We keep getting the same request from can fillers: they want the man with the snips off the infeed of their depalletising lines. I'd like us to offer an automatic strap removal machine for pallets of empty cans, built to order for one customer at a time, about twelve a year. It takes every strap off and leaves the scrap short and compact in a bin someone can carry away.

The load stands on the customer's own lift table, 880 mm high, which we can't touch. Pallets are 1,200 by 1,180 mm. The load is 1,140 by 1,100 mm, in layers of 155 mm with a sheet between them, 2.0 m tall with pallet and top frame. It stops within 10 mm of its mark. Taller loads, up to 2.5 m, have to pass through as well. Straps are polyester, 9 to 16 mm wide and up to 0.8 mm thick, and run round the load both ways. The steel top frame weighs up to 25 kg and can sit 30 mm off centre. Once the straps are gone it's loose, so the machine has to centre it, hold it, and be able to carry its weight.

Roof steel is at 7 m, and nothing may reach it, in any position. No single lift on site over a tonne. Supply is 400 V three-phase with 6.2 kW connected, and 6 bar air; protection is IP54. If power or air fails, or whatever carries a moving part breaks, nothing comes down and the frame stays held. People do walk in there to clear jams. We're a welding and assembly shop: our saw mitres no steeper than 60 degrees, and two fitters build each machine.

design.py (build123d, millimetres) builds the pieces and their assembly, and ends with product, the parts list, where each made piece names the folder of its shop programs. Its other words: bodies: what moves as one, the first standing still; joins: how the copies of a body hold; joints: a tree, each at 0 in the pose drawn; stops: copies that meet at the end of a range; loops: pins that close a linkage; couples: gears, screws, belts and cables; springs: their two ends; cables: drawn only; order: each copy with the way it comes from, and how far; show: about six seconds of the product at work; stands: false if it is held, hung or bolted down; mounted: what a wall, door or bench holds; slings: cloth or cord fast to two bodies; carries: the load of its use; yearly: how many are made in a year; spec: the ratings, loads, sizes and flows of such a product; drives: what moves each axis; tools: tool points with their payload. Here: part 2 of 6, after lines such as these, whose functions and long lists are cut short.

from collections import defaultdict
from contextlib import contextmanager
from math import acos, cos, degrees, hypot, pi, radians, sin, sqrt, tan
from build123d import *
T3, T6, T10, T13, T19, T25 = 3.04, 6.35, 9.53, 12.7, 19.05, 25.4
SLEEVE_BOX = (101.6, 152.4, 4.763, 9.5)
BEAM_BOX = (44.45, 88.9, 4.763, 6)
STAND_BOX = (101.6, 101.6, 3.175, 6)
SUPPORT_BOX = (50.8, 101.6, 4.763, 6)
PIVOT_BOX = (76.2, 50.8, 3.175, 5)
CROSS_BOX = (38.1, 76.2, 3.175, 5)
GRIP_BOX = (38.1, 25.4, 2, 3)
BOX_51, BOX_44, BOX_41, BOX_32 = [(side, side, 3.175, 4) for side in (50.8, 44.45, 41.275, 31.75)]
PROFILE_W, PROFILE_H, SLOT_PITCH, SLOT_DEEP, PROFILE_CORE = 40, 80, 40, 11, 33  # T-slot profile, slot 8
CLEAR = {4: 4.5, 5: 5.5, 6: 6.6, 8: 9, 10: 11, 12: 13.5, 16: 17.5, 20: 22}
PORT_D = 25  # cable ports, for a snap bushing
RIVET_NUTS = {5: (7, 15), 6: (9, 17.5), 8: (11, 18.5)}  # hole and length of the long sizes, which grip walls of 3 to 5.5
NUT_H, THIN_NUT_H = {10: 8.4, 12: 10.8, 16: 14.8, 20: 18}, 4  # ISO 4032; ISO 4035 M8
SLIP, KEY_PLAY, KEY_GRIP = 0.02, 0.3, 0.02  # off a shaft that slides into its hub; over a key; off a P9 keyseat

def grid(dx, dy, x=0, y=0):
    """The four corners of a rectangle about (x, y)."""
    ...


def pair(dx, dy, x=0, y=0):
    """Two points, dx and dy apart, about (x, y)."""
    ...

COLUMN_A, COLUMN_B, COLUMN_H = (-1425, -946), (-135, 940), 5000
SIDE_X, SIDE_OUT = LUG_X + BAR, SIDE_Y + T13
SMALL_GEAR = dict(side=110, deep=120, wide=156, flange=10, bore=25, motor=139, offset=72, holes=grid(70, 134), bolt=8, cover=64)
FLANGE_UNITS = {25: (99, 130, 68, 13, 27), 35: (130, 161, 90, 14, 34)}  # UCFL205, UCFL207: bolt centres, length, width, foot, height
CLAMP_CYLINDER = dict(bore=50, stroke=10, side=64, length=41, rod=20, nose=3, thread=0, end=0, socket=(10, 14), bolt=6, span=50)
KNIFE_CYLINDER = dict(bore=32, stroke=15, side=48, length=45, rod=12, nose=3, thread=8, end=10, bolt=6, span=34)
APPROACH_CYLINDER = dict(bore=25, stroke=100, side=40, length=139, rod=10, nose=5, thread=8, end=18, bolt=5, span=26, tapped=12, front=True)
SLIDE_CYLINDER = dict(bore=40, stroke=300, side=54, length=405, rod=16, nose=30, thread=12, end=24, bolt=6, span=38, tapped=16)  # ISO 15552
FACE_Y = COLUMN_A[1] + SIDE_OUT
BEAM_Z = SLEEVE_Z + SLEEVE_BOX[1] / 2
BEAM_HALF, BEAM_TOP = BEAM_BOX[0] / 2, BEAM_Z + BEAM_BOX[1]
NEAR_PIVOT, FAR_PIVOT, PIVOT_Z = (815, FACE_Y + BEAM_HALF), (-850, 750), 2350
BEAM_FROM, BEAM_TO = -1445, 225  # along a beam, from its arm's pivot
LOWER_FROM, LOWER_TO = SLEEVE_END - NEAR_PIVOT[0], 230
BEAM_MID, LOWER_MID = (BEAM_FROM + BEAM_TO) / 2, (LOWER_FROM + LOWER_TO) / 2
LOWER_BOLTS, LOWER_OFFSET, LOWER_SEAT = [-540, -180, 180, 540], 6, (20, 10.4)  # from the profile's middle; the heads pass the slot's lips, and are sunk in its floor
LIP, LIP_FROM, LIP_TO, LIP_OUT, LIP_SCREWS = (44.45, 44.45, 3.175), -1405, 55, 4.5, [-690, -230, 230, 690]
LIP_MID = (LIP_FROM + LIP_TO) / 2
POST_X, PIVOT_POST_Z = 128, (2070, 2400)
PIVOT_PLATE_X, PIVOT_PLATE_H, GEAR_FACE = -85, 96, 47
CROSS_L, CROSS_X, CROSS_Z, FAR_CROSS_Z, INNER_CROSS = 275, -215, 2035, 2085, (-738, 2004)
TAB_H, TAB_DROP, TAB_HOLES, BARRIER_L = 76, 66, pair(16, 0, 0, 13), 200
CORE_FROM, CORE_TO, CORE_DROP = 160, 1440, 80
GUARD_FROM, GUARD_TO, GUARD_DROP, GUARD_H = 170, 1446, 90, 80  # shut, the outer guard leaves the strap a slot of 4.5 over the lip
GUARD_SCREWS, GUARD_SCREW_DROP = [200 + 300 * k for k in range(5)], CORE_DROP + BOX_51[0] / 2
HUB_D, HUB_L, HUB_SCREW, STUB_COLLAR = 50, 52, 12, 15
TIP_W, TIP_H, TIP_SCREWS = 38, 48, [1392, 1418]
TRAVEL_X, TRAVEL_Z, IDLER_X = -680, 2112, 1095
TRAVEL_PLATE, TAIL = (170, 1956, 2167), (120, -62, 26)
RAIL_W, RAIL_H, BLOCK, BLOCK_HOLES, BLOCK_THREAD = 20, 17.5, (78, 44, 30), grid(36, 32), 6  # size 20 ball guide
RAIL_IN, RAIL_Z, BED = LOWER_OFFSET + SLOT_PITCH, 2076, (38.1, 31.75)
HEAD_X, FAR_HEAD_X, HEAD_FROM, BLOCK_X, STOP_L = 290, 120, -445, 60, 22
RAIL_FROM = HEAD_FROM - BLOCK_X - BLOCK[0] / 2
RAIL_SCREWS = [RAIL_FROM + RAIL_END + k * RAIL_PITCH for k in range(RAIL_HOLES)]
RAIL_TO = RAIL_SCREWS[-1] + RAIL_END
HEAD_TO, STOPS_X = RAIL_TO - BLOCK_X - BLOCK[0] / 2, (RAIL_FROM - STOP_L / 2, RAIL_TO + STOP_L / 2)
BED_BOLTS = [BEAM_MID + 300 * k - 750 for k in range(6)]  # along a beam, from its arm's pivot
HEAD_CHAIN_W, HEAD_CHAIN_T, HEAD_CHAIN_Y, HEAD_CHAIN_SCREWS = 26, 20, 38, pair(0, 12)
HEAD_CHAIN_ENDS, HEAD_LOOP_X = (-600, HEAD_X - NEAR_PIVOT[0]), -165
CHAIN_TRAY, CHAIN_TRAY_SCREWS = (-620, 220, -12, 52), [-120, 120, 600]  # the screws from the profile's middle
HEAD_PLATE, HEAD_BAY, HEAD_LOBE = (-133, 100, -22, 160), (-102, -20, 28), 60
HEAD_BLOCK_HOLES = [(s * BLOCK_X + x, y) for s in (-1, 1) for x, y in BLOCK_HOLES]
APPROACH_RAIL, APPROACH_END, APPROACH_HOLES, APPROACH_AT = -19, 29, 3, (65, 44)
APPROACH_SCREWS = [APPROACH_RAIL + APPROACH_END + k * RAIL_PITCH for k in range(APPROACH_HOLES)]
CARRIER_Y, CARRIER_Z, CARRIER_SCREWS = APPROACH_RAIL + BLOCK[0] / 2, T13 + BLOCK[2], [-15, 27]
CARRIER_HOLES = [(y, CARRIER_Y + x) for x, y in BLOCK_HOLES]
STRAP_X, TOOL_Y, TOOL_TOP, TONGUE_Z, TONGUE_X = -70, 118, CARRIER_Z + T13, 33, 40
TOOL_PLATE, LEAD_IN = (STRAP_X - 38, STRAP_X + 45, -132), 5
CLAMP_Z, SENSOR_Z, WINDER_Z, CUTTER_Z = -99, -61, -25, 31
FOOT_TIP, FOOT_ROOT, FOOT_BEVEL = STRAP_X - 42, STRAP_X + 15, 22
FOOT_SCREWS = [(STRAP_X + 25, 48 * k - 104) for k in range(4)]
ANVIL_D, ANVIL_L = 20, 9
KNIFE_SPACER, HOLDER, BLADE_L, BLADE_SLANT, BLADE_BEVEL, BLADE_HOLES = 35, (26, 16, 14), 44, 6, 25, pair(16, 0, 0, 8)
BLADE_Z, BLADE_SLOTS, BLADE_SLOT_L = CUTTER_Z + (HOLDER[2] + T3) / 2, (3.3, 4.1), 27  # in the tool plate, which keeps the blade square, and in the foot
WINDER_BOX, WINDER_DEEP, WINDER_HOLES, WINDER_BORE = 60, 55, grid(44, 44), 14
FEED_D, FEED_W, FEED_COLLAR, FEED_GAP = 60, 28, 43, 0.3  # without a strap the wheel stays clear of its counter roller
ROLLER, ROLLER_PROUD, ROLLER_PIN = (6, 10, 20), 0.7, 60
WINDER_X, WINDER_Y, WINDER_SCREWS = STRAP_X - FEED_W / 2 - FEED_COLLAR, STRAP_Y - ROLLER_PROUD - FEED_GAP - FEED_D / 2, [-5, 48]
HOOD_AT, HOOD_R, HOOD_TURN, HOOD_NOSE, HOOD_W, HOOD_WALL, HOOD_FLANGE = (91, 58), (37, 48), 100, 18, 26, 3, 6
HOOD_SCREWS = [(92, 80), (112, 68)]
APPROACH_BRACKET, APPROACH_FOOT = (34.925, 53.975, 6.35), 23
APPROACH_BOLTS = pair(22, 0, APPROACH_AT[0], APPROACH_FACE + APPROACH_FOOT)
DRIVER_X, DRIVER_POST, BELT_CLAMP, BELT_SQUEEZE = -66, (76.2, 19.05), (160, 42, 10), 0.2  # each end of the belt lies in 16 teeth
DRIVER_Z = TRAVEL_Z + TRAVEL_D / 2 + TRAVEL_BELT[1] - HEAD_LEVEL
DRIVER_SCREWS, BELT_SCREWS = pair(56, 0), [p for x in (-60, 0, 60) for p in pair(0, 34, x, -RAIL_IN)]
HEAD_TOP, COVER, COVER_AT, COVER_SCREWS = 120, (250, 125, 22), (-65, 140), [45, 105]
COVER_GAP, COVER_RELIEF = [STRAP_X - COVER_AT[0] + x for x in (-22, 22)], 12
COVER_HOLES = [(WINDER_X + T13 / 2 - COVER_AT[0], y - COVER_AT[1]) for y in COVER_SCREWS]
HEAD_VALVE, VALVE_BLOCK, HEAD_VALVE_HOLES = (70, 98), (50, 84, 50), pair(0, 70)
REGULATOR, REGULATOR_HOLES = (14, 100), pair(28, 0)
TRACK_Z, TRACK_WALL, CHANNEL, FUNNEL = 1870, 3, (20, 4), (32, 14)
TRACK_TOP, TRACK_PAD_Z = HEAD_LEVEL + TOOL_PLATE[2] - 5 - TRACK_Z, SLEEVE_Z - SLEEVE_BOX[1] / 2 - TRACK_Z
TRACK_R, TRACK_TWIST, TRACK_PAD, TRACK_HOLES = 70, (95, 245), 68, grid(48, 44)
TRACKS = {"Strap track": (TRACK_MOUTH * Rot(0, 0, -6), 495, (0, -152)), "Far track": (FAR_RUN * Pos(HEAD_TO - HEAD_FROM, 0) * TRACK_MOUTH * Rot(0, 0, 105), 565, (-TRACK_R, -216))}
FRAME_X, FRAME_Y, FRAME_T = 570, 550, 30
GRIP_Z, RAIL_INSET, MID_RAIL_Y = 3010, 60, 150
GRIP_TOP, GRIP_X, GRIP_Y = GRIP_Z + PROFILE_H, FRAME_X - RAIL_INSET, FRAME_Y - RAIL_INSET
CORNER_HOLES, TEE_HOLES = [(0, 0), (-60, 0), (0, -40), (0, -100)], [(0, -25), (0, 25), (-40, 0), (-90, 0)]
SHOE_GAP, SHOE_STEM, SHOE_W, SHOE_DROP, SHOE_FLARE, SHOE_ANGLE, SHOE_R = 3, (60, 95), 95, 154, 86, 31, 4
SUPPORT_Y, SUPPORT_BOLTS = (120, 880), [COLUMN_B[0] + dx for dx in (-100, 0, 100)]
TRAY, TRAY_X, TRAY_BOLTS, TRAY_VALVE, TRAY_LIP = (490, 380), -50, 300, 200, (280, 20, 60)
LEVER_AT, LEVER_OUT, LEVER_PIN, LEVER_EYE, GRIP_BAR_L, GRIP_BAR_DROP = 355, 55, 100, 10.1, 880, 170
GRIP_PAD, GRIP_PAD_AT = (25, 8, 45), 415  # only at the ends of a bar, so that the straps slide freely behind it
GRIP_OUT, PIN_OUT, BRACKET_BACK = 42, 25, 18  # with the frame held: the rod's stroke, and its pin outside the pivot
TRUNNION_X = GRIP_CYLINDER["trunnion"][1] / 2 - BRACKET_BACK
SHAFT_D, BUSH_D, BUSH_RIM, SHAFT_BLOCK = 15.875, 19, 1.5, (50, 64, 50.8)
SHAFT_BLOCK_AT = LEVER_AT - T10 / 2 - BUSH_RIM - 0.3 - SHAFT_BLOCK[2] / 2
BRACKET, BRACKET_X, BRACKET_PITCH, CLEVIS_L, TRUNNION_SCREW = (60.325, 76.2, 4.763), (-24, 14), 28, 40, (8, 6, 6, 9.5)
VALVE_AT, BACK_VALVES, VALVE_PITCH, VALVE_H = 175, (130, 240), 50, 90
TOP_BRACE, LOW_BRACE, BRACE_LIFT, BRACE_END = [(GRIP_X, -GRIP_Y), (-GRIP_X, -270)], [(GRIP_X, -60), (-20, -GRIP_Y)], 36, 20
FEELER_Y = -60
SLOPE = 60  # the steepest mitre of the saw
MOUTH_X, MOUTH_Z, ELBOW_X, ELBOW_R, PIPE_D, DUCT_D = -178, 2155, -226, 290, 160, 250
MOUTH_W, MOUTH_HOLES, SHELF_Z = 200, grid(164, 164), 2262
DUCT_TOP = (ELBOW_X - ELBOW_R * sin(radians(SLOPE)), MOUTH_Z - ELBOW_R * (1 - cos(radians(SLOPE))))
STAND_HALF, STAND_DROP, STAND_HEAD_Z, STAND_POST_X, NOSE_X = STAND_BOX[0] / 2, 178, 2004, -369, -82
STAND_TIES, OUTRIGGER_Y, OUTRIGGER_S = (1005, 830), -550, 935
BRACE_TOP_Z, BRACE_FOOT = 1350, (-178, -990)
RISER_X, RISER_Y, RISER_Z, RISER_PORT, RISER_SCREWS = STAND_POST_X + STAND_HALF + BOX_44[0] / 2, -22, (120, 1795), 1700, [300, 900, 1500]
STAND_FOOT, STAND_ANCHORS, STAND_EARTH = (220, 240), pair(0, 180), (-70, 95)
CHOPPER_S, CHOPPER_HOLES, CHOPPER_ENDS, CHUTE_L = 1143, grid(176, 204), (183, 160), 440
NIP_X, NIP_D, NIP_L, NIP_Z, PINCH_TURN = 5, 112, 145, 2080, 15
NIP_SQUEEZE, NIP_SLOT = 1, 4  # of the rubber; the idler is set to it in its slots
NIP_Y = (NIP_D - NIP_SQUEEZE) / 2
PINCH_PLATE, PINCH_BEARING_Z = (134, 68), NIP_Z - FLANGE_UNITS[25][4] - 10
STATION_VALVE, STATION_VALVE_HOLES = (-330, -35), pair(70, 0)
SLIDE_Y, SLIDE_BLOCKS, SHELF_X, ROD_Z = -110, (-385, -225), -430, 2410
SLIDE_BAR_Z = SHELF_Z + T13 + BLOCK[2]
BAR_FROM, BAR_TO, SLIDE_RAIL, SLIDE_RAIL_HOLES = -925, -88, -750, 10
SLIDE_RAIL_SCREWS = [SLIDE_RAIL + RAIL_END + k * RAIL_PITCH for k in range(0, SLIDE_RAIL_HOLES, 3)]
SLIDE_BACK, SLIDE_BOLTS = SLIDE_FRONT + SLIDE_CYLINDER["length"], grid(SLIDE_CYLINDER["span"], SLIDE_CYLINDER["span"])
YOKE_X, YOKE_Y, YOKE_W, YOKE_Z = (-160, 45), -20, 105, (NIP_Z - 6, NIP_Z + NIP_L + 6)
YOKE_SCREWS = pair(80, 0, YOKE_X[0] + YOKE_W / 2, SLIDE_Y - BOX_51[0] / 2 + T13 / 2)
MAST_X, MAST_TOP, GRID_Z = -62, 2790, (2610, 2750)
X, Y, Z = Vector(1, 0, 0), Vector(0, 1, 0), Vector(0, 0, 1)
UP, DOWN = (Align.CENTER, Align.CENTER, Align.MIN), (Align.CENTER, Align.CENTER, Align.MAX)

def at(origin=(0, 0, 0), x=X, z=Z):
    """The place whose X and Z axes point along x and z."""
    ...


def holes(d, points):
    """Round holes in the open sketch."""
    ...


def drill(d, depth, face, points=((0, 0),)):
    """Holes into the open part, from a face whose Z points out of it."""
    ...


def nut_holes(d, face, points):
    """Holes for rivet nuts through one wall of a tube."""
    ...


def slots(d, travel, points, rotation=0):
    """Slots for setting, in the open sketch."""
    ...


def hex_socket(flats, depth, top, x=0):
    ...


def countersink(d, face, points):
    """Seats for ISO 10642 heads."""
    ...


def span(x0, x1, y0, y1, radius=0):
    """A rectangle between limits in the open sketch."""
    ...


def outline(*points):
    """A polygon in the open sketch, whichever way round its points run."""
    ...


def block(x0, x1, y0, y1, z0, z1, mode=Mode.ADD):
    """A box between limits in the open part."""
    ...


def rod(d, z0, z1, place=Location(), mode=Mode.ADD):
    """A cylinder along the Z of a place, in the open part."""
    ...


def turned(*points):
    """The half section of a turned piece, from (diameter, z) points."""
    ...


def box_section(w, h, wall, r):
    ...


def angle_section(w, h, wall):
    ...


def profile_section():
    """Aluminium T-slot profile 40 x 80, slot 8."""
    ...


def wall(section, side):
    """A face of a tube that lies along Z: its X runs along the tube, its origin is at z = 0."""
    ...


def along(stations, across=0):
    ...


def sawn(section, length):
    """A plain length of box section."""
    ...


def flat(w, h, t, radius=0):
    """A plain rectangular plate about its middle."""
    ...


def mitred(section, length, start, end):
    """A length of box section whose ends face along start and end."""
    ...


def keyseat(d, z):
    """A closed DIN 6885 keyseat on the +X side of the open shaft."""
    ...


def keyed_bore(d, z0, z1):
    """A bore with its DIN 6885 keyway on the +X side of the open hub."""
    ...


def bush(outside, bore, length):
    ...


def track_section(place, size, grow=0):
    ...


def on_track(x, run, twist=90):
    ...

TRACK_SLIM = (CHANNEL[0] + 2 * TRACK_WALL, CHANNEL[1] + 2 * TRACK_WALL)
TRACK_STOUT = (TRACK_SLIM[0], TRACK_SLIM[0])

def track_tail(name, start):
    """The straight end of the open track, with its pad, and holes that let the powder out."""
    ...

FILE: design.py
def make_strap_track():
    """A closed channel: funnel, bend, and a quarter twist that stands the strap on edge for the pinch roller."""
    start, end = TRACK_TWIST
    with BuildPart() as track:
        loft([track_section(on_track(0, TRACK_R, 0), TRACK_SLIM), track_section(on_track(0, start, 0), TRACK_STOUT)])
        extrude(track_section(on_track(0, start), TRACK_STOUT), end - start)
        for grow, mode in ((TRACK_WALL, Mode.ADD), (0, Mode.SUBTRACT)):
            throat = track_section(Pos(0, 0, TRACK_R), CHANNEL, grow)
            loft([throat, track_section(Pos(0, 0, TRACK_TOP), FUNNEL, grow)], mode=mode)
            revolve(throat, Axis((0, -TRACK_R, TRACK_R), -X), 90, mode=mode)
        extrude(track_section(on_track(0, TRACK_R, 0), CHANNEL), start - TRACK_R, mode=Mode.SUBTRACT)
        loft([track_section(on_track(0, start + (end - start) * k / 6, 15 * k), CHANNEL) for k in range(7)], mode=Mode.SUBTRACT)
        track_tail("Strap track", end)
    return track.part


def make_far_track():
    """Half a turn of a 45 degree helix takes the strap from the upright to the level in its own plane, as a turning bar does."""
    r, (_, _, (x, y)) = TRACK_R / 2, TRACKS["Far track"]
    drop, pad = pi * r / sqrt(2), (-y - TRACK_PAD // 2, -y + TRACK_PAD // 2)
    axis, across = Vector(0, -1, -1).normalized(), Vector(0, 1, -1).normalized()
    helix = []
    for turn in (pi * k / 12 for k in range(13)):
        outward, onward = X * cos(turn) + across * sin(turn), (axis + across * cos(turn) - X * sin(turn)).normalized()
        helix.append(at(Vector(-r, 0, drop) + axis * r * turn + outward * r, outward.cross(onward), onward))
    with BuildPart() as track:
        loft([track_section(on_track(x, drop), TRACK_SLIM), track_section(on_track(x, pad[0]), TRACK_STOUT)])
        extrude(track_section(on_track(x, pad[0]), TRACK_STOUT), TRACK_PAD)
        for grow, mode in ((TRACK_WALL, Mode.ADD), (0, Mode.SUBTRACT)):
            loft([track_section(Pos(0, 0, TRACK_TOP - drop) * helix[0], FUNNEL, grow), track_section(helix[0], CHANNEL, grow)], mode=mode)
            loft([track_section(place, CHANNEL, grow) for place in helix], mode=mode)
        extrude(track_section(on_track(x, drop), CHANNEL), pad[1] - drop, mode=Mode.SUBTRACT)
        track_tail("Far track", pad[1])
    return track.part


def make_far_sleeve():
    return sawn(SLEEVE_BOX, FAR_PIVOT[1] + LOWER_FROM - FACE_Y - SLEEVE_BOX[0])


def make_beam():
    """Its +X side faces the load."""
    with BuildPart() as tube:
        extrude(Pos(0, 0, BEAM_FROM) * box_section(*BEAM_BOX), BEAM_TO - BEAM_FROM)
        nut_holes(8, wall(BEAM_BOX, -Y) * Pos(LOWER_MID, -LOWER_OFFSET), along(LOWER_BOLTS))
        nut_holes(8, wall(BEAM_BOX, X), along(BED_BOLTS, BEAM_Z + BEAM_BOX[1] / 2 - RAIL_Z + BED[1] / 2))
        nut_holes(5, wall(BEAM_BOX, Y) * Pos(LIP_MID, 0), along(LIP_SCREWS))
    return tube.part


def make_far_beam():
    with BuildPart() as tube:
        add(make_beam())
        mirror(about=Plane.YZ, mode=Mode.REPLACE)
    return tube.part


def make_rail_bed():
    """One drawn bar under the whole rail; its -X side is bolted to the beam."""
    top = at((RAIL_IN - BEAM_HALF - BED[0] / 2, BED[1] / 2, 0), Z, Y)
    with BuildPart() as bed:
        block(-BED[0] / 2, BED[0] / 2, -BED[1] / 2, BED[1] / 2, RAIL_FROM - STOP_L, RAIL_TO + STOP_L)
        drill(5, 15, top, along(RAIL_SCREWS + list(STOPS_X)))
        drill(CLEAR[8], BED[0], wall(BED, X) * Pos(NEAR_PIVOT[0], 0), along(BED_BOLTS))
    return bed.part


def make_strap_lip():
    """Drawn about the middle of its length; the head feeds the strap out over its upright leg."""
    with BuildPart() as lip:
        extrude(angle_section(*LIP), LIP_TO - LIP_MID, both=True)
        drill(CLEAR[5], LIP[2], at((BEAM_HALF + LIP_OUT, LIP[2], 0), Z, Y), along(LIP_SCREWS))
    return lip.part


def make_lower_profile():
    """Lies flat under a beam, drawn about its middle: the +Y slot takes the beam's bolts, the other the screws of the chain's tray."""
    under = at((-PROFILE_W / 2, 0, 0), Z, -X)
    with BuildPart() as profile:
        extrude(profile_section(), LOWER_TO - LOWER_MID, both=True)
        drill(*LOWER_SEAT, under, along(LOWER_BOLTS, SLOT_PITCH / 2))
        drill(CLEAR[8], PROFILE_W, under, along(LOWER_BOLTS, SLOT_PITCH / 2))
        with Locations(*[under * Pos(z, SLOT_PITCH / 2, -LOWER_SEAT[1]) for z in LOWER_BOLTS]):
            Cone(1.12 * 8, LOWER_SEAT[0] / 2, SLOT_DEEP - LOWER_SEAT[1], align=DOWN, mode=Mode.SUBTRACT)  # the drill's point
        countersink(8, under * Pos(0, 0, -SLOT_DEEP), along(LOWER_BOLTS, SLOT_PITCH / 2))
        drill(5, PROFILE_W, under, along({s * x for x in CHAIN_TRAY_SCREWS for s in (-1, 1)}, -SLOT_PITCH / 2))
    return profile.part


def make_chain_tray():
    with BuildPart() as tray:
        with BuildSketch():
            span(*CHAIN_TRAY, 5)
            holes(CLEAR[5], along(LOWER_MID + x for x in CHAIN_TRAY_SCREWS))
            holes(CLEAR[4], [(HEAD_CHAIN_ENDS[0], HEAD_CHAIN_Y + y) for _, y in HEAD_CHAIN_SCREWS])
        extrude(amount=T3)
    return tray.part


def make_post_cap():
    return flat(*PIVOT_BOX[:2], T3, PIVOT_BOX[3])


def make_pivot_post():
    return sawn(PIVOT_BOX, PIVOT_POST_Z[1] - PIVOT_POST_Z[0])


def make_pivot_spacer():
    return sawn(PIVOT_BOX, BEAM_BOX[0])


def make_motor_plate():
    with BuildPart() as plate:
        with BuildSketch() as shape:
            span(PIVOT_PLATE_X, POST_X - PIVOT_BOX[0] / 2, -PIVOT_PLATE_H / 2, PIVOT_PLATE_H / 2)
            fillet(shape.vertices().group_by(Axis.X)[0], 10)
            holes(36, [(0, 0)])
            holes(8, [(y, x) for x, y in SMALL_GEAR["holes"]])
        extrude(amount=T13)
    return plate.part


def make_bearing_plate():
    with BuildPart() as plate:
        with BuildSketch():
            span(PIVOT_PLATE_X + 12, POST_X + PIVOT_BOX[0] / 2 + 6, -38, 38, 12)
            holes(32, [(0, 0)])
            holes(12, pair(FLANGE_UNITS[25][0], 0))
        extrude(amount=T13)
    return plate.part


def make_travel_plate():
    w, bottom, top = TRAVEL_PLATE
    with BuildPart() as plate:
        with BuildSketch():
            span(-w / 2, w / 2, bottom - TRAVEL_Z, top - TRAVEL_Z, 10)
            holes(36, [(0, 0)])
            holes(8, [(y, x) for x, y in SMALL_GEAR["holes"]])
        extrude(amount=T13)
    return plate.part


def make_tail_cheek():
    """The slot tensions the travel belt."""
    with BuildPart() as cheek:
        with BuildSketch() as shape:
            span(0, *TAIL)
            fillet(shape.vertices().group_by(Axis.X)[-1], 10)
            slots(10.6, 20, [(IDLER_X - NEAR_PIVOT[0] - BEAM_TO + 6, 0)])
        extrude(amount=T6)
    return cheek.part


def make_cross_arm():
    return sawn(CROSS_BOX, CROSS_L)


def make_sensor_tab():
    with BuildPart() as tab:
        with BuildSketch():
            span(-CROSS_BOX[0] / 2, CROSS_BOX[0] / 2, 0, TAB_H, 10)
            holes(CLEAR[4], TAB_HOLES)
        extrude(amount=T3)
    return tab.part


# Guide arms

def make_arm_core():
    with BuildPart() as tube:
        extrude(Pos(0, 0, CORE_FROM) * box_section(*BOX_51), CORE_TO - CORE_FROM)
        for side in (X, -X):
            nut_holes(5, wall(BOX_51, side), along(GUARD_SCREWS))
        nut_holes(6, wall(BOX_51, Y), along(TIP_SCREWS))
    return tube.part


def make_arm_lever():
    with BuildPart() as lever:
        with BuildSketch():
            Circle(38)
            outline((14, 35), (-14, -35), (CORE_FROM + 10, -CORE_DROP), (CORE_FROM + 110, -CORE_DROP), (CORE_FROM + 110, 16 - CORE_DROP))
            holes(HUB_D + 0.3, [(0, 0)])
        extrude(amount=T13)
    return lever.part


def make_arm_hub():
    with BuildPart() as hub:
        revolve(turned((0, 0), (HUB_D - 2, 0), (HUB_D, 1), (HUB_D, HUB_L - 1), (HUB_D - 2, HUB_L), (0, HUB_L)), Axis.Z)
        keyed_bore(SMALL_GEAR["bore"], 0, HUB_L)
        drill(8, HUB_D / 2, at((-HUB_D / 2, 0, HUB_SCREW), Z, -X))
    return hub.part


def make_arm_guard():
    with BuildPart() as guard:
        with BuildSketch():
            span(GUARD_FROM, GUARD_TO, -GUARD_DROP - GUARD_H, -GUARD_DROP, 3)
            holes(CLEAR[5], along(GUARD_SCREWS, -GUARD_SCREW_DROP))
        extrude(amount=T3)
    return guard.part


def make_arm_tip():
    """Sits on the end of the core, whose top corner is the origin, and turns the straps aside."""
    with BuildPart() as tip:
        with BuildSketch() as shape:
            outline((-60, 0), (7, 0), (7, -40), (33, -40), (33, TIP_H), (-3, TIP_H), (-3, TIP_H - 20), (-60, TIP_H - 20))
            fillet(shape.vertices().filter_by_position(Axis.X, -10, 10), 6.5)
            fillet(shape.vertices().group_by(Axis.X)[-1], 16)
        extrude(amount=TIP_W)
        drill(CLEAR[6], TIP_H - 20, at((-CORE_TO, TIP_H - 20, TIP_W / 2), X, Y), along(TIP_SCREWS))
    return tip.part


# Strap head

def make_head_plate():
    """The tools hang through the bay in its front."""
    (left, right, back, front), (bay_left, bay_right, bay_back) = HEAD_PLATE, HEAD_BAY
    sunk = [(WINDER_X + T13 / 2, y) for y in WINDER_SCREWS]
    with BuildPart() as plate:
        with BuildSketch() as shape:
            outline((left, back), (right, back), (right, front), (bay_right, front), (bay_right, bay_back), (bay_left, bay_back), (bay_left, HEAD_LOBE), (left, HEAD_LOBE))
            fillet(shape.vertices(), 5)
            holes(CLEAR[5], HEAD_BLOCK_HOLES)
            holes(CLEAR[6], sunk)
            holes(8, [(DRIVER_X + x, y) for x, y in DRIVER_SCREWS])
            holes(6, APPROACH_BOLTS)
            holes(5, [(0, y) for y in APPROACH_SCREWS] + [(HEAD_VALVE[0] + x, HEAD_VALVE[1] + y) for x, y in HEAD_VALVE_HOLES])
            holes(4, [(0, HEAD_CHAIN_Y + y) for _, y in HEAD_CHAIN_SCREWS] + [(REGULATOR[0] + x, REGULATOR[1] + y) for x, y in REGULATOR_HOLES])
        extrude(amount=T13)
        countersink(6, at(z=-Z), [(x, -y) for x, y in sunk])
    return plate.part


def make_driver_post():
    with BuildPart() as post:
        Box(*DRIVER_POST, DRIVER_Z - T13, align=UP)
        drill(CLEAR[8], DRIVER_Z - T13, Pos(0, 0, DRIVER_Z - T13), DRIVER_SCREWS)
    return post.part


def make_belt_driver():
    """Reaches from its post over the beam, and lies on the belt's back."""
    (length, w, _), neck = BELT_CLAMP, DRIVER_POST[0] / 2
    side = [(length / 2, -RAIL_IN - w / 2), (length / 2, w / 2 - RAIL_IN), (neck, -10), (neck, 11)]
    with BuildPart() as driver:
        with BuildSketch() as shape:
            outline(*side, *[(-x, y) for x, y in side[::-1]])
            fillet(shape.vertices(), 3)
            holes(CLEAR[8], DRIVER_SCREWS)
            holes(CLEAR[4], BELT_SCREWS)
        extrude(amount=T10)
    return driver.part


def make_approach_bracket():
    """Holds the approach cylinder by its front; its X is the head's Y, its Y points up."""
    ram, face = APPROACH_CYLINDER, at((0, APPROACH_AT[1] - T13, 0), Z, -X)
    with BuildPart() as bracket:
        extrude(angle_section(*APPROACH_BRACKET), ram["side"] / 2, both=True)
        drill(CLEAR[6], APPROACH_BRACKET[2], at((APPROACH_FOOT, APPROACH_BRACKET[2], -APPROACH_AT[0]), Z, Y), along(x for x, _ in APPROACH_BOLTS))
        drill(18, APPROACH_BRACKET[2], face)
        drill(CLEAR[ram["bolt"]], APPROACH_BRACKET[2], face, grid(ram["span"], ram["span"]))
    return bracket.part


def make_tool_carrier():
    half, left = BLOCK[1] / 2 + 2, TOOL_PLATE[1] - 15
    with BuildPart() as carrier:
        with BuildSketch() as shape:
            outline((-half, CARRIER_Y - 27), (half, CARRIER_Y - 27), (half, CARRIER_Y + 40), (TONGUE_X, TOOL_Y - 25), (TONGUE_X, TOOL_Y), (left, TOOL_Y), (left, TOOL_Y - 25), (-half, CARRIER_Y + 40))
            fillet(shape.vertices().filter_by_position(Axis.Y, CARRIER_Y - 30, TOOL_Y - 20), 6)
            holes(CLEAR[5], CARRIER_HOLES)
        extrude(amount=T13)
        drill(6, 20, at((0, TOOL_Y, T13 / 2), X, Y), along(CARRIER_SCREWS))
    return carrier.part


# Tool plate, foot spacer and strap foot are drawn as seen from behind: Y points up, and z = 0 is the side toward the load

def tool_outline(left, reach):
    """The upright part from left to the plate's right edge, and the tongue that reaches from its top."""
    _, right, bottom = TOOL_PLATE
    with BuildSketch() as shape:
        outline((left, bottom), (right, bottom), (right, TONGUE_Z), (reach, TONGUE_Z), (reach, TOOL_TOP), (left, TOOL_TOP))
        fillet(shape.vertices().filter_by_position(Axis.X, right, reach), 3)
        holes(CLEAR[6], along(CARRIER_SCREWS, CARRIER_Z + T13 / 2))
    return shape.sketch


def make_tool_plate():
    clamp, knife = CLAMP_CYLINDER["span"], KNIFE_CYLINDER["span"]
    chord = 2 * sqrt((FEED_D / 2) ** 2 - (TOOL_Y - WINDER_Y) ** 2)
    with BuildPart() as plate:
        with BuildSketch():
            add(tool_outline(TOOL_PLATE[0], TONGUE_X))
            with Locations((STRAP_X, WINDER_Z)):
                RectangleRounded(FEED_W + 4, chord + 2, 2, mode=Mode.SUBTRACT)
            holes(ANVIL_D + 2, [(STRAP_X, CLAMP_Z)])
            holes(8, [(STRAP_X, SENSOR_Z)])
            holes(6, FOOT_SCREWS + pair(clamp, clamp, STRAP_X, CLAMP_Z) + grid(knife, knife, STRAP_X, CUTTER_Z))
            slots(BLADE_SLOTS[0], BLADE_SLOT_L, [(STRAP_X, BLADE_Z)])
        extrude(amount=T13)
        chamfer(plate.edges().filter_by(Axis.Y).group_by(Axis.X)[0].sort_by(Axis.Z)[0], LEAD_IN)
    return plate.part


def make_foot_spacer():
    """Its edge guides the strap, and its tongue takes the rod of the approach cylinder."""
    with BuildPart() as spacer:
        with BuildSketch():
            add(tool_outline(FOOT_ROOT, APPROACH_AT[0] + 12))
            holes(CLEAR[6], FOOT_SCREWS)
            holes(CLEAR[8], [APPROACH_AT])
        extrude(amount=T6)
    return spacer.part


FOOT_EDGE = FOOT_TIP - 1 / tan(radians(FOOT_BEVEL))  # where the ramp would end, if the tip weren't left 1 thick
ROLLER_Z = T10 + ROLLER_PROUD - ROLLER[1] / 2


def foot_blank():
    with BuildSketch() as blank:
        span(FOOT_TIP, *TOOL_PLATE[1:], TOOL_TOP, 5)
        with Locations((STRAP_X, WINDER_Z)):
            RectangleRounded(ROLLER[2] + 1, ROLLER[1] + 2, 0.5, mode=Mode.SUBTRACT)
    return blank.sketch


def make_strap_foot():
    """Taller than a layer of cans, so that its back always bears on the edge of a sheet while its tip slips behind the strap."""
    with BuildPart() as foot:
        with BuildSketch():
            add(foot_blank())
            holes(6.5, [(STRAP_X, SENSOR_Z)])
            holes(CLEAR[6], FOOT_SCREWS)
            slots(BLADE_SLOTS[1], BLADE_SLOT_L, [(STRAP_X, BLADE_Z)])
        extrude(amount=T10)
        countersink(6, at(z=-Z), [(x, -y) for x, y in FOOT_SCREWS])
        drill(ROLLER[0] + 0.03, ROLLER_PIN + 2, at((TOOL_PLATE[1], WINDER_Z, ROLLER_Z), Y, X))
        split(bisect_by=Plane((FOOT_EDGE, 0, 0), z_dir=Z * cos(radians(FOOT_BEVEL)) - X * sin(radians(FOOT_BEVEL))), keep=Keep.BOTTOM)
    return foot.part


def make_winder_plate():
    """Stands on the head plate and hangs over its front; its X is the head's Y, its Y points up."""
    back, front, under = WINDER_Y - WINDER_BOX / 2, WINDER_Y + WINDER_BOX / 2, WINDER_Z - WINDER_BOX / 2
    with BuildPart() as plate:
        with BuildSketch() as shape:
            outline((-15, T13), (back - 10, T13), (back, 0), (back, under), (front, under), (front, HEAD_TOP), (30, HEAD_TOP), (-15, 40))
            fillet([v for v in shape.vertices() if abs(v.Y - T13) > 0.1], 4)
            holes(24, [(WINDER_Y, WINDER_Z)])
            holes(5, [(WINDER_Y + y, WINDER_Z + z) for y, z in WINDER_HOLES] + HOOD_SCREWS)
        extrude(amount=T13)
        drill(6, 16, at((0, T13, T13 / 2), X, -Y), along(WINDER_SCREWS))
        drill(5, 14, at((0, HEAD_TOP, T13 / 2), X, Y), along(COVER_SCREWS))
    return plate.part


def hood_band(inner, outer):
    """The bend between two radii and its straight nose."""
    with BuildSketch() as band:
        with Locations(HOOD_AT):
            Circle(outer)
            if inner:
                Circle(inner, mode=Mode.SUBTRACT)
            Polygon((0, 0), (2 * outer, 0), (2 * outer, 2 * outer), (2 * outer / tan(radians(HOOD_TURN)), 2 * outer), align=None, mode=Mode.INTERSECT)
        with Locations(Pos(HOOD_AT) * Rot(0, 0, HOOD_TURN) * Pos(inner, 0)):
            Rectangle(outer - inner, HOOD_NOSE, align=Align.MIN)
    return band.sketch


def make_strap_hood():
    """Bends the cut end back over the beam, under the arm; drawn as the winder plate is, on whose side it lies."""
    middle, (inner, outer) = STRAP_X - WINDER_X - T13, HOOD_R
    with BuildPart() as hood:
        extrude(hood_band(0, outer + HOOD_WALL), HOOD_FLANGE)
        extrude(hood_band(outer, outer + HOOD_WALL), middle)
        extrude(hood_band(inner - HOOD_WALL, inner), middle)
        extrude(Pos(0, 0, middle) * hood_band(inner - HOOD_WALL, outer + HOOD_WALL), HOOD_W / 2 + HOOD_WALL, both=True)
        extrude(Pos(0, 0, middle) * hood_band(inner, outer), HOOD_W / 2, both=True, mode=Mode.SUBTRACT)
        drill(CLEAR[5], HOOD_FLANGE, Pos(0, 0, HOOD_FLANGE), HOOD_SCREWS)
    return hood.part


def make_blade_holder():
    """The rod turns in its cylinder, so it is screwed home whichever way the holder lies."""
    w, deep, h = HOLDER
    with BuildPart() as holder:
        with BuildSketch():
            span(-w / 2, w / 2, 0, deep, 2)
            holes(4, BLADE_HOLES)
        extrude(amount=h)
        drill(KNIFE_CYLINDER["thread"], deep, at((0, 0, h / 2), X, -Y))
    return holder.part


BLADE_EDGE = [(HOLDER[0] / 2, BLADE_L - BLADE_SLANT), (-HOLDER[0] / 2, BLADE_L)]


def make_blade():
    """The slanted edge drives the strap into the slot of the foot, and shears it there."""
    a, b = Vector(*BLADE_EDGE[0]), Vector(*BLADE_EDGE[1])
    run = (b - a).normalized()
    with BuildPart() as blade:
        with BuildSketch():
            outline((-HOLDER[0] / 2, 0), (HOLDER[0] / 2, 0), *BLADE_EDGE)
            holes(CLEAR[4], BLADE_HOLES)
        extrude(amount=T3)
        split(bisect_by=Plane(a, z_dir=Z * cos(radians(BLADE_BEVEL)) + run.cross(Z) * sin(radians(BLADE_BEVEL))), keep=Keep.BOTTOM)
    return blade.part


def make_feed_wheel():
    """z = 0 bears on the winder's hollow shaft. The knurled rim bites on the strap, which the counter roller presses on it."""
    d, inside, nose = WINDER_BORE - SLIP, WINDER_DEEP - 1, -FEED_COLLAR - FEED_W
    with BuildPart() as wheel:
        revolve(turned((0, nose), (FEED_D - 4, nose), (FEED_D, nose + 2), (FEED_D, -FEED_COLLAR - 1), (FEED_D - 2, -FEED_COLLAR), (20, -FEED_COLLAR), (20, 0), (d, 0), (d, inside - 1), (d - 2, inside), (0, inside)), Axis.Z)
        drill(5, 14, Pos(0, 0, inside))
        keyseat(WINDER_BORE, inside / 2)
    return wheel.part


def make_head_cover():
    """Its top lies on z = 0, from the front edge at y = 0 back to the skirt, which is notched for the strap."""
    w, deep, skirt = COVER
    with BuildPart() as cover:
        with BuildSketch(Plane.YZ) as section:
            span(-deep, 0, T3 - skirt, T3)
            fillet(section.vertices().group_by(Axis.X)[0].sort_by(Axis.Y)[-1], 2 * T3)
            with Locations((T3, -skirt)):
                RectangleRounded(2 * deep, 2 * skirt, T3, mode=Mode.SUBTRACT)
        extrude(amount=w / 2, both=True)
        block(*COVER_GAP, -deep, COVER_RELIEF - deep, -skirt, T3, Mode.SUBTRACT)
        drill(CLEAR[5], T3, Pos(0, 0, T3), COVER_HOLES)
    return cover.part


# Gripper; the rails lie along Z with their Y up

def gripper_rail(length, top=(), bottom=(), side=()):
    with BuildPart() as rail:
        extrude(profile_section(), length / 2, both=True)
        for way, stations in ((Y, top), (-Y, bottom)):
            if stations:
                drill(8, PROFILE_CORE + 1, at(way * PROFILE_H / 2, Z, way), along(stations))
        if side:
            drill(8, PROFILE_W, at(X * PROFILE_W / 2, Z, X), [p for s in side for p in pair(0, SLOT_PITCH, s)])
    return rail.part


LONG_RAIL, SHORT_RAIL, MID_RAIL = 2 * GRIP_X + PROFILE_W, 2 * GRIP_Y - PROFILE_W, 2 * GRIP_X - PROFILE_W
LONG_ENDS = [s * (GRIP_X + x) for s in (-1, 1) for x, y in CORNER_HOLES if y == 0]
SHORT_ENDS = [s * (GRIP_Y + y) for s in (-1, 1) for x, y in CORNER_HOLES if y] + [MID_RAIL_Y + y for x, y in TEE_HOLES if y]
TRAY_ENDS = [TRAY_X - TRAY_BOLTS / 2, TRAY_X + TRAY_BOLTS / 2]
BRACKET_BOLTS = [s * LEVER_AT + k * BRACKET_PITCH / 2 for s in (-1, 1) for k in (-1, 1)]
BLOCK_STATIONS = [-SHAFT_BLOCK_AT, SHAFT_BLOCK_AT]
VALVE_SCREWS = (-VALVE_PITCH / 2, VALVE_PITCH / 2)


def make_front_rail():
    return gripper_rail(LONG_RAIL, [TOP_BRACE[0][0], LOW_BRACE[1][0]], LONG_ENDS)


def make_back_rail():
    return gripper_rail(LONG_RAIL, SUPPORT_BOLTS + BRACKET_BOLTS + [x + dx for x in BACK_VALVES for dx in VALVE_SCREWS], LONG_ENDS + TRAY_ENDS, BLOCK_STATIONS)


def make_middle_rail():
    return gripper_rail(MID_RAIL, SUPPORT_BOLTS, [s * (GRIP_X + x) for s in (-1, 1) for x, y in TEE_HOLES if x] + TRAY_ENDS)


def make_left_rail():
    return gripper_rail(SHORT_RAIL, [TOP_BRACE[1][1]], SHORT_ENDS + [FEELER_Y])


def make_right_rail():
    valves = [s * VALVE_AT + dy for s in (-1, 1) for dy in VALVE_SCREWS]
    return gripper_rail(SHORT_RAIL, [-y for y in BRACKET_BOLTS + valves + [LOW_BRACE[0][1]]], [-y for y in SHORT_ENDS], BLOCK_STATIONS)


def make_corner_plate():
    edge = RAIL_INSET + SHOE_GAP + T3 + 4
    with BuildPart() as plate:
        with BuildSketch() as shape:
            outline((edge, edge), (-5, edge), (-80, 20), (-80, -20), (-20, -120), (20, -120), (edge, -5))
            fillet(shape.vertices(), 4)
            holes(CLEAR[8], CORNER_HOLES)
        extrude(amount=T6)
    return plate.part


def make_tee_plate():
    with BuildPart() as plate:
        with BuildSketch() as shape:
            outline((20, -45), (20, 45), (-20, 45), (-110, 20), (-110, -20), (-20, -45))
            fillet(shape.vertices(), 4)
            holes(CLEAR[8], TEE_HOLES)
        extrude(amount=T6)
    return plate.part


def shoe_shape(hand):
    """The stem's and the flare's outline; x = 0 is the corner's edge, y = 0 the start of the bend."""
    stem, shoulder = SHOE_STEM
    spread = SHOE_FLARE * sin(radians(SHOE_ANGLE))
    upright = [(0, 0), (SHOE_W, 0), (SHOE_W, shoulder + 8 - SHOE_DROP), (stem, shoulder - SHOE_DROP), (stem, -SHOE_DROP), (0, -SHOE_DROP)]
    flare = [(0, 0), (SHOE_W, 0), (SHOE_W + 12, SHOE_FLARE), (-spread, SHOE_FLARE)]
    return [[(hand * x, y) for x, y in points] for points in (upright, flare)]

def shoe_half(hand):
    """z = 0 is the face that centres the top frame."""
    upright, flare = shoe_shape(hand)
    hinge = Axis((0, 0, T3 + SHOE_R), X)
    with BuildPart() as shoe:
        with BuildSketch():
            outline(*upright)
        extrude(amount=T3)
        revolve(shoe.faces().sort_by(Axis.Y)[-1], hinge, SHOE_ANGLE)
        with BuildSketch(Plane(Pos(hinge.position) * Rot(SHOE_ANGLE, 0, 0) * Pos(-hinge.position))):
            outline(*flare)
        extrude(amount=T3)
    return shoe.part


def make_left_shoe():
    return shoe_half(-1)


def make_right_shoe():
    return shoe_half(1)


def make_support_tube():
    return sawn(SUPPORT_BOX, SUPPORT_Y[1] - SUPPORT_Y[0])


def make_support_plate():
    half = SIDE_OUT + SUPPORT_BOX[0] + 5
    with BuildPart() as plate:
        with BuildSketch():
            span(-half, half, MID_RAIL_Y - 22, GRIP_Y + 22, 6)
            with Locations((0, (MID_RAIL_Y + GRIP_Y) / 2)):
                RectangleRounded(210, GRIP_Y - MID_RAIL_Y - 80, 25, mode=Mode.SUBTRACT)
            holes(CLEAR[8], [(x - COLUMN_B[0], y) for x in SUPPORT_BOLTS for y in (MID_RAIL_Y, GRIP_Y)])
        extrude(amount=T13)
    return plate.part


def make_valve_tray():
    """The lip that is folded up at its right end rises toward the back."""
    edge, (length, front, back) = TRAY[0] / 2, TRAY_LIP
    with BuildPart() as tray:
        with BuildSketch():
            RectangleRounded(*TRAY, 6)
            holes(CLEAR[8], grid(TRAY_BOLTS, GRIP_Y - MID_RAIL_Y))
            holes(RIVET_NUTS[5][0], [(TRAY_VALVE + x, y) for x, y in HEAD_VALVE_HOLES])
        extrude(amount=T3)
        with BuildSketch(Plane.YZ.offset(edge)):
            span(-length / 2, length / 2, 0, T3)
        revolve(axis=Axis((edge, 0, 2 * T3), -Y), revolution_arc=90)
        with BuildSketch(Plane.YZ.offset(edge + T3)):
            outline((-length / 2, 2 * T3), (length / 2, 2 * T3), (length / 2, back), (-length / 2, front))
        extrude(amount=T3)
    return tray.part


def brace(ends):
    length = hypot(ends[1][0] - ends[0][0], ends[1][1] - ends[0][1])
    with BuildPart() as tube:
        extrude(Pos(0, 0, -BRACE_END) * box_section(*BOX_32), length + 2 * BRACE_END)
        drill(14, 5, wall(BOX_32, Y), along((0, length)))
        drill(CLEAR[8], 5, wall(BOX_32, -Y), along((0, length)))
    return tube.part


def make_top_brace():
    return brace(TOP_BRACE)


def make_low_brace():
    return brace(LOW_BRACE)


def make_brace_spacer():
    return bush(25, CLEAR[8], BRACE_LIFT)


def make_grip_lever():
    """About its pivot, X outward and Y up."""
    lean = Vector(PIN_OUT, LEVER_PIN).normalized()
    tip = [tuple(lean * 122 + lean.cross(Z) * x)[:2] for x in (13, -13)]
    heel, foot = FRAME_X - GRIP_X - LEVER_OUT + GRIP_PAD[1] + GRIP_BOX[0], -GRIP_BAR_DROP
    with BuildPart() as lever:
        with BuildSketch() as shape:
            outline(*tip, (-4, 50), (-20, 12), (-20, -14), (8, -24), (heel + 2, foot + 22), (heel, foot + 10), (heel, foot - 25), (heel + 34, foot - 25), (heel + 38, foot + 10), (38, -5))
            fillet([v for v in shape.vertices() if abs(v.X - heel) > 0.1], 12)
            holes(LEVER_EYE, [(PIN_OUT, LEVER_PIN)])
            holes(BUSH_D, [(0, 0)])
        extrude(amount=T10)
    return lever.part


def make_grip_bar():
    return sawn(GRIP_BOX, GRIP_BAR_L)


def make_lever_shaft():
    with BuildPart() as shaft:
        rod(SHAFT_D, -LEVER_AT - 20, LEVER_AT + 20)
    return shaft.part


def make_shaft_block():
    """x = 0 bears on the rail."""
    deep, high, thick = SHAFT_BLOCK
    with BuildPart() as holder:
        with BuildSketch() as shape:
            span(0, deep, -high / 2, high / 2)
            chamfer(shape.vertices().group_by(Axis.X)[-1], 4)
            holes(SHAFT_D + 0.03, [(LEVER_OUT - PROFILE_W / 2, 0)])
        extrude(amount=thick)
        drill(CLEAR[8], deep, at((deep, 0, thick / 2), Y, X), pair(SLOT_PITCH, 0))
        drill(6, deep - LEVER_OUT + PROFILE_W / 2, at((deep, 0, thick / 2), Y, X))
    return holder.part


def make_cylinder_bracket():
    """A channel on its back, along the cylinder, which swings between its legs."""
    w, h, t = BRACKET
    with BuildPart() as bracket:
        with BuildSketch(Plane.XY.offset(BRACKET_X[0])):
            outline((-w / 2, 0), (w / 2, 0), (w / 2, h), (w / 2 - t, h), (w / 2 - t, t), (t - w / 2, t), (t - w / 2, h), (-w / 2, h))
        extrude(amount=BRACKET_X[1] - BRACKET_X[0])
        drill(CLEAR[8], t, at((0, t, 0), X, Y), pair(BRACKET_PITCH, 0))
        drill(TRUNNION_SCREW[0] + 0.03, w, at((w / 2, LEVER_PIN - PROFILE_H / 2, TRUNNION_X), Y, X))
    return bracket.part


# Discharge station

DOWNHILL, UNDER = Vector(-cos(radians(SLOPE)), 0, -sin(radians(SLOPE))), Vector(sin(radians(SLOPE)), 0, -cos(radians(SLOPE)))


def on_slope(s, under=0, y=0):
    """The point s down the duct's axis, and so far square under it."""
    return Vector(DUCT_TOP[0], y, DUCT_TOP[1]) + DOWNHILL * s + UNDER * under


def at_height(z, under, y=0):
    return on_slope((z - on_slope(0, under).Z) / DOWNHILL.Z, under, y)


KNEE = at_height(STAND_HEAD_Z, STAND_DROP)
KNEE_CUT = (X - DOWNHILL).normalized()
POST_TOP = on_slope((STAND_POST_X - on_slope(0, STAND_DROP + STAND_HALF).X) / DOWNHILL.X, STAND_DROP + STAND_HALF)
NOSE_CUT = Vector(cos(radians(50)), 0, sin(radians(50)))
# Each strut: section, its two ends, the way its X lies, and the ways its two cut faces look
STRUTS = {
    "Stand diagonal": (STAND_BOX, at_height(T13, STAND_DROP), KNEE, Y, -Z, KNEE_CUT),
    "Stand head": (STAND_BOX, KNEE, Vector(NOSE_X, 0, STAND_HEAD_Z), Y, -KNEE_CUT, NOSE_CUT),
    "Stand post": (STAND_BOX, Vector(STAND_POST_X, 0, T13), POST_TOP, Y, -Z, -UNDER),
    "Upper tie": (STAND_BOX, at_height(STAND_TIES[0], STAND_DROP + STAND_HALF), Vector(STAND_POST_X - STAND_HALF, 0, STAND_TIES[0]), Y, -UNDER, X),
    "Lower tie": (STAND_BOX, at_height(STAND_TIES[1], STAND_DROP + STAND_HALF), Vector(STAND_POST_X - STAND_HALF, 0, STAND_TIES[1]), Y, -UNDER, X),
    "Outrigger": (STAND_BOX, at_height(T13, STAND_DROP, OUTRIGGER_Y), on_slope(OUTRIGGER_S, STAND_DROP, OUTRIGGER_Y), Y, -Z, -DOWNHILL),
    "Side brace": (BOX_51, Vector(*BRACE_FOOT, T13), Vector(STAND_POST_X, -STAND_HALF, BRACE_TOP_Z), X, -Z, Y),
}


def strut_place(name):
    _, start, end, side, _, _ = STRUTS[name]
    run = (end - start).normalized()
    return Plane(start, x_dir=side - run * side.dot(run), z_dir=run)


def strut_cuts(name):
    """Section, length and the ways of both cut faces, in the strut's own frame."""
    section, start, end, _, *cuts = STRUTS[name]
    own = strut_place(name)
    return section, (end - start).length, *[Vector(c.dot(own.x_dir), c.dot(own.y_dir), c.dot(own.z_dir)) for c in cuts]


def make_stand_diagonal():
    return mitred(*strut_cuts("Stand diagonal"))


def make_stand_head():
    return mitred(*strut_cuts("Stand head"))


def make_stand_post():
    with BuildPart() as post:
        add(mitred(*strut_cuts("Stand post")))
        nut_holes(6, wall(STAND_BOX, -Y), along((z - T13 for z in RISER_SCREWS), -RISER_Y))
    return post.part


def make_stand_riser():
    """Carries the station's cables up the post; the screws go in through its front."""
    with BuildPart() as tube:
        extrude(Pos(0, 0, RISER_Z[0]) * box_section(*BOX_44), RISER_Z[1] - RISER_Z[0])
        drill(CLEAR[6], 5, wall(BOX_44, -X), along(RISER_SCREWS))
        drill(13, 5, wall(BOX_44, X), along(RISER_SCREWS))
        drill(PORT_D, 5, wall(BOX_44, Y), along([RISER_PORT]))
    return tube.part


def make_upper_tie():
    return mitred(*strut_cuts("Upper tie"))


def make_lower_tie():
    return mitred(*strut_cuts("Lower tie"))


def make_outrigger():
    return mitred(*strut_cuts("Outrigger"))


def make_side_brace():
    return mitred(*strut_cuts("Side brace"))


def make_outrigger_tie():
    return sawn(STAND_BOX, -OUTRIGGER_Y - STAND_BOX[0])


def make_nose_cap():
    return flat(STAND_BOX[0] / NOSE_CUT.X - 6, STAND_BOX[0], T3, 5)


def make_tube_cap():
    return flat(STAND_BOX[0], STAND_BOX[1], T3, STAND_BOX[3])


def make_stand_foot():
    with BuildPart() as plate:
        with BuildSketch():
            RectangleRounded(*STAND_FOOT, 10)
            holes(CLEAR[12], STAND_ANCHORS)
            holes(6, [STAND_EARTH])
        extrude(amount=T13)
    return plate.part


def make_chopper_plate():
    with BuildPart() as plate:
        with BuildSketch():
            RectangleRounded(200, 228, 8)
            holes(8, CHOPPER_HOLES)
        extrude(amount=T13)
    return plate.part


def make_nose_plate():
    with BuildPart() as plate:
        with BuildSketch():
            span(-170, 75, -STAND_HALF - 6, 150, 10)
            with Locations(Pos(NIP_X, NIP_Y) * Rot(0, 0, -PINCH_TURN)):
                holes(36, [(0, 0)])
                holes(8, SMALL_GEAR["holes"])
        extrude(amount=T13)
    return plate.part


def make_bearing_stand():
    """Stands round the pinch shaft, and brings a bearing up to the roller."""
    return sawn(BOX_44, PINCH_BEARING_Z - T13 - STAND_HEAD_Z + STAND_HALF)


def make_pinch_plate():
    with BuildPart() as plate:
        with BuildSketch():
            RectangleRounded(*PINCH_PLATE, 25)
            holes(34, [(0, 0)])
            holes(12, pair(FLANGE_UNITS[25][0], 0))
        extrude(amount=T13)
    return plate.part


def make_mouth_plate():
    with BuildPart() as plate:
        with BuildSketch():
            span(-MOUTH_W / 2, MOUTH_W / 2, STAND_HEAD_Z + STAND_HALF - MOUTH_Z, SHELF_Z - MOUTH_Z, 3)
            holes(PIPE_D - 8, [(0, 0)])
            holes(CLEAR[6], MOUTH_HOLES)
        extrude(amount=T13)
    return plate.part


def make_slide_shelf():
    with BuildPart() as plate:
        with BuildSketch():
            span(SHELF_X, MOUTH_X + T13, SLIDE_Y - 30, 0, 4)
            holes(CLEAR[5], [(x + dx, SLIDE_Y + dy) for x in SLIDE_BLOCKS for dx, dy in BLOCK_HOLES])
            holes(5, [(STATION_VALVE[0] + x, STATION_VALVE[1] + y) for x, y in STATION_VALVE_HOLES])
        extrude(amount=T13)
    return plate.part


def make_cylinder_stand():
    """Takes the cylinder's rear end, and reaches over the slide bar; its X is the station's Y."""
    half, leg, under = SLIDE_CYLINDER["side"] / 2 + 3, SLIDE_Y + BOX_51[0] / 2 + 5, SLIDE_BAR_Z + BOX_51[1] + 6
    with BuildPart() as plate:
        with BuildSketch() as shape:
            outline((leg, SHELF_Z + T13), (0, SHELF_Z + T13), (SLIDE_Y + half + 20, ROD_Z + half), (SLIDE_Y - half, ROD_Z + half), (SLIDE_Y - half, under), (leg, under))
            fillet(shape.vertices().filter_by_position(Axis.Y, under, ROD_Z + half), 5)
            holes(CLEAR[6], [(SLIDE_Y + y, ROD_Z + z) for y, z in SLIDE_BOLTS])
        extrude(amount=T13)
    return plate.part


def make_slide_bar():
    with BuildPart() as tube:
        extrude(Pos(0, 0, BAR_FROM) * box_section(*BOX_51), BAR_TO - BAR_FROM)
        nut_holes(5, wall(BOX_51, -Y), along(SLIDE_RAIL_SCREWS))
    return tube.part


def make_rod_lug():
    with BuildPart() as lug:
        with BuildSketch() as shape:
            span(-BOX_51[0] / 2, BOX_51[0] / 2, SLIDE_BAR_Z, ROD_Z + 24)
            fillet(shape.vertices().group_by(Axis.Y)[-1], 10)
            slots(12.4, 40, [(0, ROD_Z + 19)], 90)  # the rod drops in from above
        extrude(amount=T13)
    return lug.part


def make_slide_hanger():
    return sawn(BOX_32, SLIDE_BAR_Z - YOKE_Z[1] - T13)


def make_yoke_plate():
    near = SLIDE_Y - BOX_51[0] / 2
    with BuildPart() as plate:
        with BuildSketch() as shape:
            outline((YOKE_X[0], near), (-30, near), (YOKE_X[1], -NIP_Y - 22), (YOKE_X[1], YOKE_Y), (-100, YOKE_Y), (YOKE_X[0], near + 40))
            fillet(shape.vertices().filter_by_position(Axis.X, -120, 100), 10)
            slots(CLEAR[10], NIP_SLOT, [(NIP_X, -NIP_Y)], 90)
            holes(CLEAR[6], YOKE_SCREWS)
        extrude(amount=T13)
    return plate.part


def make_yoke_web():
    with BuildPart() as plate:
        with BuildSketch():
            Rectangle(YOKE_W, YOKE_Z[1] - YOKE_Z[0])
            with Locations((-12, 4)):
                SlotOverall(100, 26, rotation=90, mode=Mode.SUBTRACT)
        extrude(amount=T13)
        for way in (Y, -Y):
            drill(6, 16, at(way * (YOKE_Z[1] - YOKE_Z[0]) / 2 + Z * T13 / 2, X, way), along(x - YOKE_X[0] - YOKE_W / 2 for x, _ in YOKE_SCREWS))
    return plate.part


def make_mast():
    with BuildPart() as tube:
        extrude(Pos(0, 0, YOKE_Z[1] + T13) * box_section(*BOX_44), MAST_TOP - YOKE_Z[1] - T13)
        nut_holes(5, wall(BOX_44, X), along(GRID_Z))
    return tube.part


# Standard parts

HEX_KEY = {4: 3, 5: 4, 6: 5, 8: 6, 10: 8, 12: 10, 16: 14}
HEX_FLATS = {8: 13, 10: 16, 12: 18, 16: 24, 20: 30}


def make_cap_screw(d, length):
    with BuildPart() as screw:
        rod({4: 7, 5: 8.5, 6: 10, 8: 13, 10: 16, 12: 18, 16: 24}[d], 0, d)
        rod(d, -length, 0)
        hex_socket(HEX_KEY[d], 0.55 * d, d)
    return screw.part


def make_button_screw(d, length):
    with BuildPart() as screw:
        revolve(turned((0, -length), (d, -length), (d, 0), (1.9 * d, 0), (1.9 * d, 0.08 * d), (1.55 * d, 0.32 * d), (0.8 * d, 0.55 * d), (0, 0.55 * d)), Axis.Z)
        hex_socket(0.6 * d, 0.3 * d, 0.55 * d)
    return screw.part


def make_countersunk_screw(d, length):
    with BuildPart() as screw:
        revolve(turned((0, -length), (d, -length), (d, -0.62 * d), (2.24 * d, 0), (0, 0)), Axis.Z)
        hex_socket(HEX_KEY[d] - 1, 0.4 * d, 0)
    return screw.part


def make_tapping_screw(d, length):
    with BuildPart() as screw:
        revolve(turned((0, -length), (d, -length), (d, 0), (1.9 * d, 0), (1.9 * d, 0.5 * d), (1.3 * d, 0.72 * d), (0, 0.72 * d)), Axis.Z)
    return screw.part


def make_set_screw(d, length):
    with BuildPart() as screw:
        rod(d, -length, 0)
        hex_socket(d / 2, 0.4 * length, 0)
    return screw.part


def make_hex_bolt(d, length):
    with BuildPart() as bolt:
        with BuildSketch():
            RegularPolygon(HEX_FLATS[d] / 2, 6, major_radius=False)
        extrude(amount={10: 6.4, 12: 7.5, 16: 10, 20: 12.5}[d])
        rod(d, -length, 0)
    return bolt.part


def make_nut(d, height=None):
    with BuildPart() as nut:
        with BuildSketch():
            RegularPolygon(HEX_FLATS[d] / 2, 6, major_radius=False)
            holes(d, [(0, 0)])
        extrude(amount=height or NUT_H[d])
    return nut.part


def make_lock_nut(d):
    height, top = NUT_H[d], {10: 11.4, 16: 19.6, 20: 24}[d]
    with BuildPart() as nut:
        add(make_nut(d))
        revolve(turned((d, height), (0.94 * HEX_FLATS[d], height), (0.8 * HEX_FLATS[d], top), (d, top)), Axis.Z)
    return nut.part


def make_rivet_nut(d):
    # Flush with the wall; its small head and the bulge behind the wall are left off
    outside, length = RIVET_NUTS[d]
    with BuildPart() as nut:
        rod(outside, -length, 0)
        rod(d, -length, 0, mode=Mode.SUBTRACT)
    return nut.part


def make_circlip(groove, _, thick, edge):
    with BuildPart() as clip:
        rod(max(groove, edge), 0, thick)
        rod(min(groove, edge), 0, thick, mode=Mode.SUBTRACT)
        block(0, groove, -groove / 10, groove / 10, 0, thick, Mode.SUBTRACT)
    return clip.part


def make_earth_lug():
    with BuildPart() as lug:
        rod(12, 0, 1)
        block(0, 12, -3, 3, 0, 1)
        block(9, 21, -3, 3, 0, 6)
        rod(6.4, 0, 1, mode=Mode.SUBTRACT)
    return lug.part
